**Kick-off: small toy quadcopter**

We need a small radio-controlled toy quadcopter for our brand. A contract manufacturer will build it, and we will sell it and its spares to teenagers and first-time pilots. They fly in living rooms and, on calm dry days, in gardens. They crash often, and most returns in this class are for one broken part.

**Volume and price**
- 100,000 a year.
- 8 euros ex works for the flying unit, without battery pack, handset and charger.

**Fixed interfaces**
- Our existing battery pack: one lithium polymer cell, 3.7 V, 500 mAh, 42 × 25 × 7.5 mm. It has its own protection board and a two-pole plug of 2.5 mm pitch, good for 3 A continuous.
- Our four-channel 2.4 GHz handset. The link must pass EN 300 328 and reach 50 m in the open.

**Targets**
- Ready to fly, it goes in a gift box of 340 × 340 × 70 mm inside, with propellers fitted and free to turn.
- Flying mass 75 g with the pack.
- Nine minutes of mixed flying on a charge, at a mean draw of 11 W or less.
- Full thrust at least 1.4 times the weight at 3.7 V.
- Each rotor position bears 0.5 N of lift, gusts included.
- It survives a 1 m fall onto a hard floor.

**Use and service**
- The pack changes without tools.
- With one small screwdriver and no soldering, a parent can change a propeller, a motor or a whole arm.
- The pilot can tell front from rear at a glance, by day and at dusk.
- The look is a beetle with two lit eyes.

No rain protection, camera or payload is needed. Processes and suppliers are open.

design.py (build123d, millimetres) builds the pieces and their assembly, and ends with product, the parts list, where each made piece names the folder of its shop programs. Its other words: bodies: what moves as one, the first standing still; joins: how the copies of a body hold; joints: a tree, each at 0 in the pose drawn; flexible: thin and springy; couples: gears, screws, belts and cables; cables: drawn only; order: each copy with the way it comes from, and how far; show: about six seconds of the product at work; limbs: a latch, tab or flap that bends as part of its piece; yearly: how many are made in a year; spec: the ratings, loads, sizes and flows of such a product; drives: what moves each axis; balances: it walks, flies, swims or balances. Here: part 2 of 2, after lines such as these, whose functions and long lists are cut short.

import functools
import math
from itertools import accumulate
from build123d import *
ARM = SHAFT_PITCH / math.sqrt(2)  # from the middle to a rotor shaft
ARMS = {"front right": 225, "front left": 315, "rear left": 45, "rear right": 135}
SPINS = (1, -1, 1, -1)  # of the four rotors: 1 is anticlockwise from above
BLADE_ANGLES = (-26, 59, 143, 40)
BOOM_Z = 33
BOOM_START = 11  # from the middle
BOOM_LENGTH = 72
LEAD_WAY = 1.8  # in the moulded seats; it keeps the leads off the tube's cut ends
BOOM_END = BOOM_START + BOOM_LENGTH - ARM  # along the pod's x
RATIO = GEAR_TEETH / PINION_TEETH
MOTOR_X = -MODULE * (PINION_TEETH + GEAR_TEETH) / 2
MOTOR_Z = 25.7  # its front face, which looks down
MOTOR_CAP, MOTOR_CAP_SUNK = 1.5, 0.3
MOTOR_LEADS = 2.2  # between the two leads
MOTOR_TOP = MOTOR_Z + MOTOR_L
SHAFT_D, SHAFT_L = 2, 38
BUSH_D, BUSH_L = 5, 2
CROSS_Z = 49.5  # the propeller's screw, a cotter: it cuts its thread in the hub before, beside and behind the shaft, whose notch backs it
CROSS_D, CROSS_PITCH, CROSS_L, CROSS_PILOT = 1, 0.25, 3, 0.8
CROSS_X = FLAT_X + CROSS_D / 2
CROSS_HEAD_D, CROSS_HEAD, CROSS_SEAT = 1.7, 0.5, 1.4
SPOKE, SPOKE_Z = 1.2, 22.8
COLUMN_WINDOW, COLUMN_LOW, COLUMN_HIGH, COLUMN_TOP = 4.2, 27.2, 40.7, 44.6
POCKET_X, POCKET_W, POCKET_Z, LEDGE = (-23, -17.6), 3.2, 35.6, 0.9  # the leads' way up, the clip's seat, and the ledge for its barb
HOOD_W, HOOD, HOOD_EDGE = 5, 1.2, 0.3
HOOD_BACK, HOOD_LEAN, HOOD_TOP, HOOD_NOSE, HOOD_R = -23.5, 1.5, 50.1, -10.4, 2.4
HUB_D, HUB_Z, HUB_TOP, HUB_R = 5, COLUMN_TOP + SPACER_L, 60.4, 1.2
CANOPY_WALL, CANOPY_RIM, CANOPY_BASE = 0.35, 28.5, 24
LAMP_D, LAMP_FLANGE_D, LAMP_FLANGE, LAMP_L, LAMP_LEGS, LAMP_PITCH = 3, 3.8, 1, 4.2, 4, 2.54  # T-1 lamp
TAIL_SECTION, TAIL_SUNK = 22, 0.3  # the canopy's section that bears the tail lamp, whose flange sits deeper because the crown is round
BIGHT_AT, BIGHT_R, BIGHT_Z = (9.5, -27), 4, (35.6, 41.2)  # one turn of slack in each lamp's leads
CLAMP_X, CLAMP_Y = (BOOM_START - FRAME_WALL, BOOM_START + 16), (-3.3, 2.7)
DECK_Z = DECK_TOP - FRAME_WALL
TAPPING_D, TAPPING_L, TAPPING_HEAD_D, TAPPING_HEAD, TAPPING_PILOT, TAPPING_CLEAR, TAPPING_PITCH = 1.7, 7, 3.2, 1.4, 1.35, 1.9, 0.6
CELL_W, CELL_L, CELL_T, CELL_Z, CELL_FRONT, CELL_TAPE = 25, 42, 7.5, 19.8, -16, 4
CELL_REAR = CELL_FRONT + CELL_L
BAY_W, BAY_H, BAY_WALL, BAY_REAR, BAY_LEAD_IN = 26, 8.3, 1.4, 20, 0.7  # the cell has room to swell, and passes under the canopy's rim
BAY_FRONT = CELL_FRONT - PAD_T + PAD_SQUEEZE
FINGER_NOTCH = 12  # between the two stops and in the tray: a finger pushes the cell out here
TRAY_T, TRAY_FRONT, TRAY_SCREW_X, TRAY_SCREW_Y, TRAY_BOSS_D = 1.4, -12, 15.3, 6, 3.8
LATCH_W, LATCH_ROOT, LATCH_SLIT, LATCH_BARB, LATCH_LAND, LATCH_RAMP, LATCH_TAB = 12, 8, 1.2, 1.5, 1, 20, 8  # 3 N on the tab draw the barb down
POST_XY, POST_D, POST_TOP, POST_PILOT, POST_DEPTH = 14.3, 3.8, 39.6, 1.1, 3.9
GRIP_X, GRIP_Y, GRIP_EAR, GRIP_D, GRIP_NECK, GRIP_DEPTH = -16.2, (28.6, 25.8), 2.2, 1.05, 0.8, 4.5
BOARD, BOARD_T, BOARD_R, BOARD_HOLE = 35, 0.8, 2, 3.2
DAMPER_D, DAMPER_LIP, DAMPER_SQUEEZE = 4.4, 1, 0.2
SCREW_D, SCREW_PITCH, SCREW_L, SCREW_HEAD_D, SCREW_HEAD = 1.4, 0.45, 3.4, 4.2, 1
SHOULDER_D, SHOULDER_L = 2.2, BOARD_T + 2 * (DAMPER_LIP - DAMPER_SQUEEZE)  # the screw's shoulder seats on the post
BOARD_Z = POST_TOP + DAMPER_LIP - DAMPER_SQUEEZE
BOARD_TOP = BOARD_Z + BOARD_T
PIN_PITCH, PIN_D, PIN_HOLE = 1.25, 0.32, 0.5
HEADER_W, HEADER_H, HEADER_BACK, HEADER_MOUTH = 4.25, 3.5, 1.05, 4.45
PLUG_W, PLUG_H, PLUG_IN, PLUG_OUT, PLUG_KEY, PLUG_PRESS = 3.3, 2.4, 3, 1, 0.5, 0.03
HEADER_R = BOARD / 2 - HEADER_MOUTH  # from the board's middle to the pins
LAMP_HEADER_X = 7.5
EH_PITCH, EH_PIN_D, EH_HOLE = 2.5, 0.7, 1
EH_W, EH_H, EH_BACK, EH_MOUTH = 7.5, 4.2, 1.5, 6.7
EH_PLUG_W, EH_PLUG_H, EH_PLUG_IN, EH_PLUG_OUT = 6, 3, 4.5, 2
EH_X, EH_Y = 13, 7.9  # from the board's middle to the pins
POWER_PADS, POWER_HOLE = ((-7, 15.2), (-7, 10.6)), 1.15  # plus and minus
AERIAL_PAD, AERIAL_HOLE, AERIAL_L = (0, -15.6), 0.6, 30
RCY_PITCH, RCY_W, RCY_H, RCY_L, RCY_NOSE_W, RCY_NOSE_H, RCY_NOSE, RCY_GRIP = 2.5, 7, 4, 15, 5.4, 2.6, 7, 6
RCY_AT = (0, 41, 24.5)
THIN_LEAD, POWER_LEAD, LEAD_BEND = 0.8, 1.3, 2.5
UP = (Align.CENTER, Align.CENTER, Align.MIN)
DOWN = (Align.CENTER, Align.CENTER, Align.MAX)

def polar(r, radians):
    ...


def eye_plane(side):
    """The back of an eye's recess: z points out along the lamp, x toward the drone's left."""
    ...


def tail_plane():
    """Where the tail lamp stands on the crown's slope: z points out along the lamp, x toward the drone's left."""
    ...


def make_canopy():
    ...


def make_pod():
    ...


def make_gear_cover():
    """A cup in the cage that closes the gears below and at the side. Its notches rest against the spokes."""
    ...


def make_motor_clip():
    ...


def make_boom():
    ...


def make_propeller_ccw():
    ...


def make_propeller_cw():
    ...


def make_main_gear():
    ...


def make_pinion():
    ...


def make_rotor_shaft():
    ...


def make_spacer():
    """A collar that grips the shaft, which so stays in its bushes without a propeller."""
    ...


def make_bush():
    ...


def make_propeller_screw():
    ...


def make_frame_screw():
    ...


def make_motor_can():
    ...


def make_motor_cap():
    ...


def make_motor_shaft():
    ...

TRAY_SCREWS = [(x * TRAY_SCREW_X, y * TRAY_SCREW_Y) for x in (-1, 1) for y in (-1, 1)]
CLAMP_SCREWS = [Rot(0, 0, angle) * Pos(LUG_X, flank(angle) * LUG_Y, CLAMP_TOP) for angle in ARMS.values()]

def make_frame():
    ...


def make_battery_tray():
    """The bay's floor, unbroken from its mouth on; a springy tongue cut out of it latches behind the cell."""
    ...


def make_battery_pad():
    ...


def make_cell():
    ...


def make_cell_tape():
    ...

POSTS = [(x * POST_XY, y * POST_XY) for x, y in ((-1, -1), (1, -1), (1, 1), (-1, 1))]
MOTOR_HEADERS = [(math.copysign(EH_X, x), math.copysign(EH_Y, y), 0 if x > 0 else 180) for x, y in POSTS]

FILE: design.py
LAMP_HEADERS = [*[(side * LAMP_HEADER_X, -HEADER_R, -90) for side in (-1, 1)], (LAMP_HEADER_X, HEADER_R, 90)]  # the last is the tail lamp's


def make_board():
    with BuildPart() as board:
        with BuildSketch():
            RectangleRounded(BOARD, BOARD, BOARD_R)
            with Locations(*POSTS):
                Circle(BOARD_HOLE / 2, mode=Mode.SUBTRACT)
            for headers, pitch, hole in ((MOTOR_HEADERS, EH_PITCH, EH_HOLE), (LAMP_HEADERS, PIN_PITCH, PIN_HOLE)):
                with Locations(*[Location((x, y), angle) for x, y, angle in headers]):
                    with GridLocations(0, pitch, 1, 2):
                        Circle(hole / 2, mode=Mode.SUBTRACT)
            with Locations(*POWER_PADS):
                Circle(POWER_HOLE / 2, mode=Mode.SUBTRACT)
            with Locations(AERIAL_PAD):
                Circle(AERIAL_HOLE / 2, mode=Mode.SUBTRACT)
        extrude(amount=BOARD_T)
    return board.part


def make_damper():
    with BuildPart() as damper:
        Cylinder(DAMPER_D / 2, BOARD_T + 2 * DAMPER_LIP)
        chamfer(damper.edges().filter_by(GeomType.CIRCLE), 0.4)
        Cylinder(DAMPER_D, BOARD_T, mode=Mode.SUBTRACT)
        Cylinder(BOARD_HOLE / 2, BOARD_T)
        Hole(SHOULDER_D / 2)
    return damper.part


def make_board_screw():
    """The shoulder's end lies on z = 0."""
    with BuildPart() as screw:
        with Locations((0, 0, SHOULDER_L)):
            Cylinder(SCREW_HEAD_D / 2, SCREW_HEAD, align=UP)
        fillet(screw.edges().group_by(Axis.Z)[-1], SCREW_HEAD / 2)
        with Locations((0, 0, SHOULDER_L + SCREW_HEAD)):
            with PolarLocations(0, 2, angular_range=180):
                Box(SHOULDER_D, 0.4, 1.5 * SCREW_HEAD, mode=Mode.SUBTRACT)
        Cylinder(SHOULDER_D / 2, SHOULDER_L, align=UP)
        Cylinder(SCREW_D / 2, SCREW_L, align=DOWN)
        chamfer(screw.edges().group_by(Axis.Z)[0], 0.3)
    return screw.part


def plug_outline(width, height, socket_height):
    """A plug across its way in, with the key that stops it going in upside down."""
    with BuildSketch() as outline:
        with Locations((0, socket_height / 2)):
            Rectangle(width, height)
        with Locations((0, socket_height)):
            Rectangle(PLUG_KEY, socket_height / 2, align=(Align.CENTER, Align.MAX))
    return outline.sketch


def make_header():
    with BuildPart() as header:
        with Locations((-HEADER_BACK, 0, 0)):
            Box(HEADER_BACK + HEADER_MOUTH, HEADER_W, HEADER_H, align=(Align.MIN, Align.CENTER, Align.MIN))
        with BuildSketch(Plane.YZ.offset(HEADER_MOUTH)):
            add(plug_outline(PLUG_W, PLUG_H, HEADER_H))
        extrude(amount=-PLUG_IN, mode=Mode.SUBTRACT)
        with GridLocations(0, PIN_PITCH, 1, 2):
            Cylinder(PIN_D / 2, 2 * BOARD_T, align=DOWN)
    return header.part


def make_plug():
    with BuildPart() as plug:
        with BuildSketch(Plane.YZ.offset(HEADER_MOUTH)):
            add(plug_outline(PLUG_W + PLUG_PRESS, PLUG_H, HEADER_H))
        extrude(amount=-PLUG_IN)
        with Locations((HEADER_MOUTH, 0, HEADER_H / 2)):
            Box(PLUG_OUT, HEADER_W, PLUG_H + 0.6, align=(Align.MIN, Align.CENTER, Align.CENTER))
    return plug.part


def make_motor_socket():
    with BuildPart() as header:
        with Locations((-EH_BACK, 0, 0)):
            Box(EH_BACK + EH_MOUTH, EH_W, EH_H, align=(Align.MIN, Align.CENTER, Align.MIN))
        with BuildSketch(Plane.YZ.offset(EH_MOUTH)):
            add(plug_outline(EH_PLUG_W, EH_PLUG_H, EH_H))
        extrude(amount=-EH_PLUG_IN, mode=Mode.SUBTRACT)
        with GridLocations(0, EH_PITCH, 1, 2):
            Cylinder(EH_PIN_D / 2, 3 * BOARD_T, align=DOWN)
    return header.part


def make_motor_plug():
    with BuildPart() as plug:
        with BuildSketch(Plane.YZ.offset(EH_MOUTH)):
            add(plug_outline(EH_PLUG_W + PLUG_PRESS, EH_PLUG_H, EH_H))
        extrude(amount=-EH_PLUG_IN)
        with Locations((EH_MOUTH, 0, EH_H / 2)):
            Box(EH_PLUG_OUT, EH_PLUG_W + 1, EH_PLUG_H + 0.8, align=(Align.MIN, Align.CENTER, Align.CENTER))
    return plug.part


def rcy_nose(tight=0.0):
    """The part of the battery's plug that goes into the other; two cut corners key it."""
    with BuildPart() as nose:
        Box(RCY_NOSE, RCY_NOSE_W + tight, RCY_NOSE_H, align=(Align.MAX, Align.CENTER, Align.CENTER))
        chamfer(nose.edges().filter_by(Axis.X).group_by(Axis.Z)[-1], 0.6)
    return nose.part


def make_power_plug():
    with BuildPart() as plug:
        Box(RCY_L, RCY_W, RCY_H, align=(Align.MAX, Align.CENTER, Align.CENTER))
        chamfer(plug.edges().filter_by(Axis.X), 0.4)
        add(rcy_nose(), mode=Mode.SUBTRACT)
    return plug.part


def make_battery_plug():
    with BuildPart() as plug:
        Box(RCY_GRIP, RCY_W - 0.8, RCY_H - 0.6, align=(Align.MIN, Align.CENTER, Align.CENTER))
        chamfer(plug.edges().filter_by(Axis.X), 0.4)
        add(rcy_nose(PLUG_PRESS))
    return plug.part


def make_aerial():
    rise = BOARD_T + LEAD_BEND
    with BuildPart() as aerial:
        with BuildLine(Plane.YZ):
            FilletPolyline((0, -0.5), (0, rise), (2 * rise - AERIAL_L + 1, -rise), radius=LEAD_BEND / 2)
        with BuildSketch(Plane.XY.offset(-0.5)):
            Circle(AERIAL_HOLE / 2 - 0.05)
        sweep()
    return aerial.part


def make_eye_lamp():
    with BuildPart() as lamp:
        Cylinder(LAMP_D / 2, LAMP_L, align=UP)
        fillet(lamp.edges().group_by(Axis.Z)[-1], LAMP_D / 2 - 0.05)
        Cylinder(LAMP_FLANGE_D / 2, LAMP_FLANGE, align=DOWN)
        with GridLocations(LAMP_PITCH, 0, 2, 1):
            Box(0.5, 0.5, LAMP_FLANGE + LAMP_LEGS, align=DOWN)
    return lamp.part


# ---------------------------------------------------------------- Where the copies stand
PODS = [Rot(0, 0, angle) * Pos(ARM, 0, 0) for angle in ARMS.values()]
ROTORS = [Pos(pod.position) * Rot(0, 0, angle) for pod, angle in zip(PODS, BLADE_ANGLES)]
MOTORS = [pod * Pos(MOTOR_X, 0, MOTOR_Z) for pod in PODS]
MOTOR_PLUGS, LAMP_PLUGS = ([Location((x, y, BOARD_TOP), angle) for x, y, angle in headers] for headers in (MOTOR_HEADERS, LAMP_HEADERS))
LAMPS = [eye_plane(side).offset(-CANOPY_WALL).location for side in (-1, 1)]
TAIL_LAMP = tail_plane().offset(-CANOPY_WALL - TAIL_SUNK).location
RCY = Pos(RCY_AT) * Pos((RCY_L - RCY_GRIP) / 2, 0, 0)

if __name__ == "__main__":
    ccw, cw, pod, clip, boom, bush = make_propeller_ccw(), make_propeller_cw(), make_pod(), make_motor_clip(), make_boom(), make_bush()
    shaft, gear, pinion, spacer, cross_screw = make_rotor_shaft(), make_main_gear(), make_pinion(), make_spacer(), make_propeller_screw()
    can, cap, motor_shaft = make_motor_can(), make_motor_cap(), make_motor_shaft()
    damper, board_screw, header, plug, lamp = make_damper(), make_board_screw(), make_header(), make_plug(), make_eye_lamp()
    motor_socket, motor_plug, frame_screw, pad, cover = make_motor_socket(), make_motor_plug(), make_frame_screw(), make_battery_pad(), make_gear_cover()
    assembly = Compound(children=[
        Location() * make_frame(),  # Centre frame-1
        Location() * make_canopy(),  # Canopy-1
        *[place * lamp for place in LAMPS],  # Eye lamp
        TAIL_LAMP * lamp,  # Tail lamp-1
        *[Rot(0, 0, angle) * Pos(BOOM_START, 0, BOOM_Z) * boom for angle in ARMS.values()],  # Boom
        *[place * pod for place in PODS],  # Pod
        *[place * clip for place in PODS],  # Motor clip
        *[place * cover for place in PODS],  # Gear cover
        *[place * Pos(0, 0, z) * bush for z in (SPOKE_Z, COLUMN_TOP - BUSH_L) for place in PODS],  # Bush
        *[place * can for place in MOTORS[::2]],  # Motor can CCW
        *[place * cap for place in MOTORS[::2]],  # Motor cap CCW
        *[place * motor_shaft for place in MOTORS[::2]],  # Motor shaft CCW
        *[place * can for place in MOTORS[1::2]],  # Motor can CW
        *[place * cap for place in MOTORS[1::2]],  # Motor cap CW
        *[place * motor_shaft for place in MOTORS[1::2]],  # Motor shaft CW
        *[place * Pos(MOTOR_X, 0, 0) * pinion for place in PODS],  # Pinion
        *[place * gear for place in PODS],  # Main gear
        *[place * Rot(0, 0, 90 - 90 * spin) * shaft for place, spin in zip(ROTORS, SPINS)],  # Rotor shaft
        *[place * Pos(0, 0, COLUMN_TOP) * spacer for place in ROTORS],  # Spacer
        ROTORS[0] * ccw,  # Red propeller CCW-1
        ROTORS[1] * cw,  # Red propeller CW-1
        ROTORS[2] * ccw,  # Black propeller CCW-1
        ROTORS[3] * cw,  # Black propeller CW-1
        *[place * Pos(spin * CROSS_X, CROSS_SEAT, CROSS_Z) * Rot(-90, 0, 0) * cross_screw for place, spin in zip(ROTORS, SPINS)],  # Propeller screw
        *[place * frame_screw for place in CLAMP_SCREWS],  # Clamp screw
        Location() * make_battery_tray(),  # Battery tray-1
        *[Pos(x, y, CELL_Z - TRAY_T) * Rot(180, 0, 0) * frame_screw for x, y in TRAY_SCREWS],  # Tray screw
        *[Pos(side * (FINGER_NOTCH + BAY_W) / 4, BAY_FRONT - 0.05, CELL_Z + CELL_T / 2) * Rot(-90, 0, 0) * pad for side in (-1, 1)],  # Battery pad
        Pos(0, CELL_FRONT, CELL_Z) * make_cell(),  # Battery cell-1
        Pos(0, CELL_FRONT, CELL_Z) * make_cell_tape(),  # Battery protection-1
        RCY * make_battery_plug(),  # Battery plug-1
        RCY * make_power_plug(),  # Power plug-1
        Pos(0, 0, BOARD_Z) * make_board(),  # Board-1
        Pos(*AERIAL_PAD, BOARD_Z) * make_aerial(),  # Aerial-1
        *[place * motor_socket for place in MOTOR_PLUGS],  # Motor socket
        *[place * motor_plug for place in MOTOR_PLUGS],  # Motor plug
        *[place * header for place in LAMP_PLUGS],  # Socket
        *[place * plug for place in LAMP_PLUGS],  # Lead plug
        *[Pos(x, y, BOARD_Z + BOARD_T / 2) * damper for x, y in POSTS],  # Damper
        *[Pos(x, y, POST_TOP) * board_screw for x, y in POSTS],  # Board screw
    ])


# ---------------------------------------------------------------- Leads
def passing(place, point, heading):
    """A point of a lead and its direction there, both given in the coordinates of place."""
    at, ahead = (place * Pos(point)).position, (place * Pos(Vector(point) + Vector(heading).normalized())).position
    return ["frame", [round(v, 2) for v in at], [round(v, 3) for v in ahead - at]]


def motor_lead(arm, side):
    """From the motor's cap, over beside the clip's web, down into the boom, round in the frame's middle, out to its flank and up into the plug; side -1 is plus."""
    pod, y, pair = PODS[arm], side * MOTOR_LEADS / 2, side * LEAD_WAY / 4
    arch, down = HOOD_TOP - HOOD - THIN_LEAD * 0.7, POCKET_X[1] - 1.2
    in_pod = [((MOTOR_X, y, MOTOR_TOP - MOTOR_CAP_SUNK), (0, 0, 1)), (((MOTOR_X + down) / 2, y, arch), (-1, 0, 0)), ((down, y, MOTOR_TOP - MOTOR_CAP_SUNK), (0, 0, -1)),
              ((down, y, BOOM_Z + 3), (0, 0, -1)), ((down - 3.4, pair, BOOM_Z), (-1, 0, 0)), ((BOOM_END, pair, BOOM_Z), (-1, 0, 0)), ((CLAMP_X[0] - ARM, pair, BOOM_Z), (-1, 0, 0))]
    sx, sy = (math.copysign(1, v) for v in POSTS[arm])
    swing = LEAD_BEND + LEAD_WAY / 2
    r = swing + pair * sx * sy
    cx, cy = (CLAMP_X[0] + swing) / math.sqrt(2), (CLAMP_X[0] - swing) / math.sqrt(2)
    pin, back, level = EH_Y - side * sx * sy * EH_PITCH / 2, EH_X + EH_MOUTH + EH_PLUG_OUT, BOARD_TOP + EH_H / 2
    in_frame = [((cx - r, cy, BOOM_Z + 0.2), (0, -1, 0.15)), ((cx, cy - r, BOOM_Z + 1.6), (1, 0, 0.4)), ((POST_XY, (pin + cy - r) / 2 - 0.5, level - 2.4 * LEAD_BEND), (1, 0.7, 0.15)),
                ((back, pin, level - 2 * LEAD_BEND), (1, 0, 0)), ((back + LEAD_BEND, pin, level - LEAD_BEND), (0, 0, 1)), ((back, pin, level), (-1, 0, 0))]
    turned = lambda v: (sx * v[0], sy * v[1], v[2])
    return [passing(pod, *step) for step in in_pod] + [passing(Location(), turned(at), turned(way)) for at, way in in_frame]


def lamp_lead(eye, side):
    """From a leg of the lamp through one turn, which lets the canopy be lifted, to its plug; side 1 is plus, and lies toward -x."""
    flank, leg = 2 * eye - 1, -side * LAMP_PITCH / 2
    r, (low, high) = BIGHT_R - flank * side * PIN_PITCH / 2, BIGHT_Z
    turn = []
    for quarter in range(5):
        c, s = polar(1, quarter * math.pi / 2)
        turn.append(passing(Location(), (flank * (BIGHT_AT[0] + r * c), BIGHT_AT[1] + r * s, low + (high - low) * quarter / 4), (-flank * s, c, 0.2 if quarter else 0)))
    return [passing(LAMPS[eye], (leg, 0, -LAMP_FLANGE - LAMP_LEGS), (0, 0, -1)), *turn,
            passing(LAMP_PLUGS[eye], (HEADER_MOUTH + PLUG_OUT, -side * PIN_PITCH / 2, HEADER_H / 2), (-1, 0, 0))]


def tail_lead(side):
    """From a leg of the tail lamp forward, through one turn as the eyes' leads, to its plug; side 1 is plus, and lies toward +x."""
    leg, r, (low, high) = (side * LAMP_PITCH / 2, 0, -LAMP_FLANGE - LAMP_LEGS), BIGHT_R - side * PIN_PITCH / 2, BIGHT_Z
    turn = [passing(Location(), (leg[0], (TAIL_LAMP * Pos(leg)).position.Y - BIGHT_R, low), (0, -1, 0))]
    for quarter in range(5):
        c, s = polar(1, math.pi + quarter * math.pi / 2)
        turn.append(passing(Location(), (BIGHT_AT[0] + r * c, r * s - BIGHT_AT[1], low + (high - low) * quarter / 4), (-s, c, 0.2 if quarter else 0)))
    return [passing(TAIL_LAMP, leg, (0, 0, -1)), *turn, passing(LAMP_PLUGS[2], (HEADER_MOUTH + PLUG_OUT, -side * PIN_PITCH / 2, HEADER_H / 2), (-1, 0, 0))]


def power_lead(pole):
    """From the top of the board, down through its keyhole in the deck's ear, and round into the red plug."""
    (x, y), grip, side, bend = POWER_PADS[pole], GRIP_Y[pole], 1 - 2 * pole, 3.2 * POWER_LEAD
    r, arch = bend + GRIP_Y[0] - grip, 1.3 * bend
    return [passing(Location(), (x, y, BOARD_TOP), (0, 0, 1)), passing(Location(), ((2 * x + GRIP_X) / 3, (2 * y + grip) / 3, BOARD_TOP + arch), (GRIP_X - x, grip - y, 0)),
            passing(Location(), (GRIP_X, grip, DECK_Z + GRIP_DEPTH + 1), (0, 0, -1)), passing(Location(), (GRIP_X, grip, DECK_Z), (0, 0, -1)),
            passing(Location(), (GRIP_X, grip + r, DECK_Z - r), (0, 1, 0)), passing(RCY, (-RCY_L, side * RCY_PITCH / 2, 0), (1, 0, 0))]


def battery_lead(pole):
    """From the cell's protection board round into its plug."""
    side, bend = 1 - 2 * pole, 3.2 * POWER_LEAD
    r = bend + (1 + side) * RCY_PITCH / 2
    return [passing(Location(), (CELL_W / 3 + side * RCY_PITCH / 2, CELL_REAR, RCY_AT[2]), (0.5, 1, 0)),
            passing(RCY, (RCY_GRIP + r, -RCY_PITCH / 2 - bend, 0), (0, 1, 0)), passing(RCY, (RCY_GRIP, side * RCY_PITCH / 2, 0), (-1, 0, 0))]


# ---------------------------------------------------------------- The product
PROPELLERS = ("Red propeller CCW-1", "Red propeller CW-1", "Black propeller CCW-1", "Black propeller CW-1")
LEAD_COLOURS = {1: ("white", "black"), -1: ("red", "blue")}  # by the rotor's spin; the first is plus
# A motor's hand is seen from its shaft, which looks down, and so is that of its rotor from above.
HANDS = {1: "CCW", -1: "CW"}
MOTOR = {spin: f"brushed coreless motor type 720 {hand}, shaft 1 x 5.2, 3.7 V, 50000 rpm, 1 ohm, with leads of 170 mm, {LEAD_COLOURS[spin][0]} plus and {LEAD_COLOURS[spin][1]} minus"
         for spin, hand in HANDS.items()}
CELL = "lithium polymer pouch cell 752540, 3.7 V, 500 mAh, 25 C, with protection board against overcharge, deep discharge and short circuit (12 A)"
EACH_ARM = list(enumerate(ARMS, 1))
outward = lambda place, way=(1, 0, 0): passing(place, (0, 0, 0), way)[2]
motor = lambda part, n: f"Motor {part} {HANDS[SPINS[n - 1]]}-{(n + 1) // 2}"
put = lambda copies, way, travel: {"put": copies, "from": way, "travel": travel}
ABOVE, BELOW = [0, 0, 1], [0, 0, -1]


def arm_steps(n):
    """One arm, built and tried aside, pushed into its clamp and screwed tight. One gripper holds the shaft up while the other presses the spacer on."""
    pod = PODS[n - 1]
    return [{"group": f"gear shaft {n}", "steps": [{"put": [f"Rotor shaft-{n}"]}, put([f"Main gear-{n}"], ABOVE, SHAFT_L)]},
            {"group": f"motor {n}", "steps": [{"put": [motor(part, n) for part in ("can", "cap", "shaft")]}, put([f"Pinion-{n}"], BELOW, 8)]},
            {"group": f"arm {n}", "steps": [{"put": [f"Pod-{n}"]}, put([f"Boom-{n}"], outward(pod, (-1, 0, 0)), 20), put([f"Bush-{n}"], BELOW, 28), put([f"Bush-{n + 4}"], ABOVE, 6),
                                            put([f"@gear shaft {n}"], BELOW, 58), put([f"Spacer-{n}"], ABOVE, 14), put([f"Gear cover-{n}"], BELOW, 26), put([f"@motor {n}"], ABOVE, 28), put([f"Motor clip-{n}"], ABOVE, 12)]},
            put([f"@arm {n}"], outward(pod), 20), put([f"Clamp screw-{n}"], ABOVE, 10)]


product = {
    "name": "X-Bee 2.2 toy quadcopter",
    "yearly": 100000,
    "pieces": {
        "Centre frame": {"folder": "centre_frame", "material": "ABS", "finish": "black plastic"},
        "Canopy": {"folder": "canopy", "material": "PVC", "finish": "#1c1c1e plastic", "flexible": True},
        "Pod": {"folder": "pod", "material": "ABS", "finish": "black plastic"},
        "Motor clip": {"folder": "motor_clip", "material": "ABS", "finish": "black plastic"},
        "Gear cover": {"folder": "gear_cover", "material": "ABS", "finish": "black plastic"},
        "Pinion": {"folder": "pinion", "material": "PA6", "finish": "white plastic"},
        "Main gear": {"folder": "main_gear", "material": "acetal (POM)", "finish": "white plastic"},
        "Rotor shaft": {"folder": "rotor_shaft", "material": "bolt steel 23MnB4", "finish": "nickel"},
        "Spacer": {"folder": "spacer", "material": "acetal (POM)", "finish": "black plastic"},
        "Red propeller CCW": {"folder": "propeller_ccw", "material": "PP", "finish": "#d8141e plastic"},
        "Red propeller CW": {"folder": "propeller_cw", "material": "PP", "finish": "#d8141e plastic"},
        "Black propeller CCW": {"folder": "propeller_ccw", "material": "PP", "finish": "black plastic"},
        "Black propeller CW": {"folder": "propeller_cw", "material": "PP", "finish": "black plastic"},
        "Battery tray": {"folder": "battery_tray", "material": "ABS", "finish": "black plastic"},
        "Battery pad": {"folder": "battery_pad", "material": "foam", "finish": "black foam"},
        "Board": {"folder": "board", "material": "FR4", "finish": "green"},
        "Damper": {"folder": "damper", "material": "silicone", "finish": "white rubber"},
        "Boom": {"bought": f"pultruded carbon-fibre square tube 3 x 3, bore 2 x 2, cut to {BOOM_LENGTH}", "material": "carbon fibre in epoxy", "finish": "#6f7174 plastic", "grams": 0.55},
        "Bush": {"bought": "sintered bronze bush 2 x 5 x 2", "material": "sintered bronze SINT-A50, oil-soaked", "finish": "bronze", "grams": 0.22},
        **{f"Motor {part} {hand}": {"bought": MOTOR[spin], "material": material, "finish": finish, "grams": grams} for spin, hand in HANDS.items() for part, material, finish, grams in (
            ("can", "steel, nickel plated", "nickel", 4.5), ("cap", "PA6", "white plastic", 0.3), ("shaft", "stainless steel", "steel", 0.13))},
        "Propeller screw": {"bought": "screw for plastics 1 x 3, pan head 1.7, cross recess PH00", "material": "steel", "finish": "nickel", "grams": 0.025,
                            "threads": [{"male": True, "d": CROSS_D, "pitch": -CROSS_PITCH, "from": [0, 0, 0], "to": [0, 0, -CROSS_L]}]},
        "Clamp screw": {"bought": f"screw for plastics {TAPPING_D} x {TAPPING_L}, pan head {TAPPING_HEAD_D}, cross recess PH00", "material": "steel", "finish": "zinc steel", "grams": 0.2,
                        "threads": [{"male": True, "d": TAPPING_D, "pitch": -TAPPING_PITCH, "from": [0, 0, 0], "to": [0, 0, -TAPPING_L]}]},
        "Tray screw": {"bought": f"TAPPING {TAPPING_D}x{TAPPING_L}"},
        "Board screw": {"bought": "damper screw for plastics 1.4 x 3.4, shoulder 2.2 x 2.4, head 4.2, cross recess", "material": "steel", "finish": "zinc steel", "grams": 0.2,
                        "threads": [{"male": True, "d": SCREW_D, "pitch": -SCREW_PITCH, "from": [0, 0, 0], "to": [0, 0, -SCREW_L]}]},
        "Battery cell": {"bought": CELL, "material": "cell in aluminium foil", "finish": "aluminium", "grams": 13},
        "Battery protection": {"bought": CELL, "material": "polyimide tape over a board", "finish": "yellow", "grams": 0.8},
        "Battery plug": {"bought": "JST RCY receptacle, 2 poles, 2.5 mm, on the cell's lead", "material": "PA6", "finish": "#b81414 plastic", "grams": 0.3},
        "Power plug": {"bought": "JST RCY plug, 2 poles, 2.5 mm, on a lead", "material": "PA6", "finish": "#b81414 plastic", "grams": 0.45},
        "Motor socket": {"bought": "JST EH header S2B-EH, 2 poles, 2.5 mm, 3 A", "material": "PA6", "finish": "white plastic", "grams": 0.2},
        "Motor plug": {"bought": "JST EH plug EHR-2, 2 poles, 2.5 mm, 3 A, crimped", "material": "PA6", "finish": "white plastic", "grams": 0.15},
        "Socket": {"bought": "Molex PicoBlade header 53048-0210, 2 poles, 1.25 mm", "material": "PA6", "finish": "white plastic", "grams": 0.08},
        "Lead plug": {"bought": "Molex PicoBlade plug 51021-0200, 2 poles, 1.25 mm, crimped", "material": "PA6", "finish": "white plastic", "grams": 0.05},
        "Aerial": {"bought": "insulated solid wire 0.5 mm, cut to 30 mm, 2.4 GHz aerial", "material": "copper", "finish": "grey plastic", "grams": 0.03},
        "Eye lamp": {"bought": "white LED 3 mm, 3 V 20 mA, clear lens", "material": "epoxy", "finish": "white", "grams": 0.1},
        "Tail lamp": {"bought": "green LED 3 mm, 2.1 V 20 mA, diffusing lens", "material": "epoxy", "finish": "green plastic", "grams": 0.1},
    },
    "bodies": {"frame": ["Centre frame-1"],
               **{f"{name} rotor": [f"Rotor shaft-{n}", f"Main gear-{n}", f"Spacer-{n}", PROPELLERS[n - 1], f"Propeller screw-{n}"] for n, name in EACH_ARM},
               **{f"{name} motor": [motor("shaft", n), f"Pinion-{n}"] for n, name in EACH_ARM}},
    "joins": [
        *[join for n, _ in EACH_ARM for join in (
            [f"Boom-{n}", "Centre frame-1", "clamp"], [f"Boom-{n}", f"Pod-{n}", "glue"], [f"Bush-{n}", f"Pod-{n}", "press"], [f"Bush-{n + 4}", f"Pod-{n}", "press"],
            [motor("can", n), f"Pod-{n}", "press"], [f"Motor clip-{n}", f"Pod-{n}", "snap"], [f"Gear cover-{n}", f"Pod-{n}", "glue"], [f"Pinion-{n}", motor("shaft", n), "press"],
            [f"Main gear-{n}", f"Rotor shaft-{n}", "press"], [f"Spacer-{n}", f"Rotor shaft-{n}", "press"], ["Canopy-1", f"Boom-{n}", "snap"])],
        *[join for socket, plug, count in (("Motor socket", "Motor plug", len(ARMS)), ("Socket", "Lead plug", len(LAMP_PLUGS))) for n in range(1, count + 1)
          for join in ([f"{socket}-{n}", "Board-1", "solder"], [f"{plug}-{n}", f"{socket}-{n}", "press"])],
        ["Battery plug-1", "Power plug-1", "press"],
        ["Eye lamp-1", "Canopy-1", "glue"], ["Eye lamp-2", "Canopy-1", "glue"], ["Tail lamp-1", "Canopy-1", "glue"], ["Aerial-1", "Board-1", "solder"],
        ["Battery pad-1", "Centre frame-1", "glue"], ["Battery pad-2", "Centre frame-1", "glue"],  # self-adhesive
    ],
    "joints": [{"name": f"{name} {what}", "type": "hinge", "on": "frame", "moves": f"{name} {what}", "at": [*tuple(places[n - 1].position)[:2], BOOM_Z], "axis": [0, 0, SPINS[n - 1]]}
               for what, places in (("rotor", ROTORS), ("motor", MOTORS)) for n, name in EACH_ARM],
    # The latch rides under the cell and springs up behind its taped end, which shuts the cell in on all sides.
    "limbs": [{"name": "battery latch", "of": "Battery tray-1", "at": [0, LATCH_ROOT, CELL_Z - TRAY_T / 2], "axis": [-1, 0, 0], "range": [0, 6],
               "box": [[-(LATCH_W + LATCH_SLIT) / 2, LATCH_ROOT, CELL_Z - 5], [(LATCH_W + LATCH_SLIT) / 2, CELL_REAR + LATCH_LAND + LATCH_TAB + 1, CELL_Z + 2]]}],
    "couples": [{"follows": f"{name} motor", "drive": f"{name} rotor", "ratio": -RATIO, "between": [f"Pinion-{n}", f"Main gear-{n}"]} for n, name in EACH_ARM],
    # The motor gives 0.69 mN m for each ampere over the 0.1 A that it takes idle. Through 6 : 1 at 90% that is 3.6 mN m at 1.1 A, and 7 mN m at the 2 A to which the controller limits it.
    # With its leads, switch and shunt it has 1.15 ohm; cell, protection and red plug add 0.1 ohm for all four. A rotor lifts 0.184 N with 2.1 mN m at 3500 rpm.
    # Hover is 3790 rpm at 0.76 A. Full throttle is 5100 rpm at 1.3 A on a full cell (1.8 times the weight), and 4650 rpm at 1.1 A on 3.7 V (1.5 times).
    "drives": [{"joint": f"{name} rotor", "by": [motor("can", n), motor("shaft", n)], "rated": 0.0036, "peak": 0.007, "speed": 30000} for n, name in EACH_ARM],
    "balances": True,
    # VBAT   3.7 V from the cell, through the red plug and two 22 AWG leads to J7 on the board: 2.3 A in hover, 5.2 A at full throttle on a full cell.
    #        The red plug bears 3 A for good; pulling it is the hard stop. U1 stops all motors when the throttle is closed, or the link has been lost for 0.5 s. The cell's own protection board is the fuse.
    #        Each motor, 2 A peak: two 28 AWG leads through its boom and a 3 A plug to J1..J4, switched on the low side by Q1..Q4 (5 A), with flyback diodes D1..D4.
    #        Each returns through its shunt, R14..R17. U1 staggers the pulses, and so reads each motor's current and their sum. It starts the motors on a ramp and holds each to 2 A
    #        (blocked, it would take 3 A), stops all four when one has been at that limit for 0.3 s, and holds the red plug to 3 A rms over any 10 s.
    #        Each eye and the tail lamp, 10 mA: two leads to J5, J6 and J9, through a resistor each; they shine as long as the red plug is joined.
    # +3V0   from the regulator U4, 40 mA: microcontroller U1, gyro and accelerometer U2, radio U3 with its aerial on J8, status lamp D5.
    "cables": [
        *[{"d": THIN_LEAD, "finish": f"{colour} plastic", "through": motor_lead(arm, side)} for arm in range(len(ARMS)) for side, colour in zip((-1, 1), LEAD_COLOURS[SPINS[arm]])],
        *[{"d": THIN_LEAD, "finish": f"{colour} plastic", "through": lamp_lead(eye, side)} for eye in (0, 1) for side, colour in ((1, "green"), (-1, "black"))],
        *[{"d": THIN_LEAD, "finish": f"{colour} plastic", "through": tail_lead(side)} for side, colour in ((1, "green"), (-1, "black"))],
        *[{"d": POWER_LEAD, "finish": f"{colour} rubber", "through": lead(pole)} for lead in (power_lead, battery_lead) for pole, colour in enumerate(("red", "black"))],
    ],
    "order": [
        {"put": ["Centre frame-1"]}, put(["Battery pad-1", "Battery pad-2"], [0, 1, 0], 6), put(["Battery tray-1"], BELOW, 8), put([f"Tray screw-{n}" for n, _ in EACH_ARM], BELOW, 10),
        # On the bench a motor's leads drop through the pod's open socket, are pushed straight through the boom, and get their housing. It hangs aside until the board is on
        *[step for n, _ in EACH_ARM for step in arm_steps(n)],
        {"group": "board", "steps": [{"put": ["Board-1"]}, put([*[f"Motor socket-{n}" for n, _ in EACH_ARM], "Socket-1", "Socket-2", "Socket-3"], ABOVE, 6), put(["Aerial-1"], ABOVE, 6),
                                     put([f"Damper-{n}" for n, _ in EACH_ARM], ABOVE, 6)]},
        put(["@board"], ABOVE, 15), put([f"Board screw-{n}" for n, _ in EACH_ARM], ABOVE, 10),
        *[put([f"{plug}-{n}"], outward(place), 6) for plug, places in (("Motor plug", MOTOR_PLUGS), ("Lead plug", LAMP_PLUGS)) for n, place in enumerate(places, 1)],
        put(list(PROPELLERS), ABOVE, 14),  # each goes on its flat and down on the shaft's tip, which brings its pilot to the notch
        *[put([f"Propeller screw-{n}"], outward(place, (0, 1, 0)), 6) for n, place in enumerate(ROTORS, 1)],
        {"group": "canopy", "steps": [{"put": ["Canopy-1"]}, *[put([f"Eye lamp-{n}"], outward(place, (0, 0, -1)), 8) for n, place in enumerate(LAMPS, 1)],
                                      put(["Tail lamp-1"], outward(TAIL_LAMP, (0, 0, -1)), 8)]},
        put(["@canopy"], ABOVE, 35),
        put(["Battery cell-1", "Battery protection-1"], [0, 1, 0], 55),
        # Each red plug comes earlier, on the leads of the board or of the cell, and hangs aside until they are joined
        put(["Power plug-1"], BELOW, 15), put(["Battery plug-1"], [1, 0, 0], 12),
    ],
    "show": [{"light": True, "seconds": 0.5}, *[
        {"move": {f"{name} rotor": 360 * turns for name, turns in zip(ARMS, so_far)}, "seconds": 1, "steady": True}
        for so_far in zip(*map(accumulate, ((1, 3, 2, 2, 3, 1), (1, 3, 2, 3, 2, 1), (1, 3, 3, 3, 3, 1), (1, 3, 3, 2, 2, 1))))]],
    "spec": {"grams": 75, "size": [None, None, 60], "volts": 3.7, "watts": 11, "run_hours": 0.15,
             "loads": [{"on": propeller, "newtons": 0.5, "way": ABOVE, "at": [*tuple(place.position)[:2], HUB_TOP]} for propeller, place in zip(PROPELLERS, ROTORS)]},
}
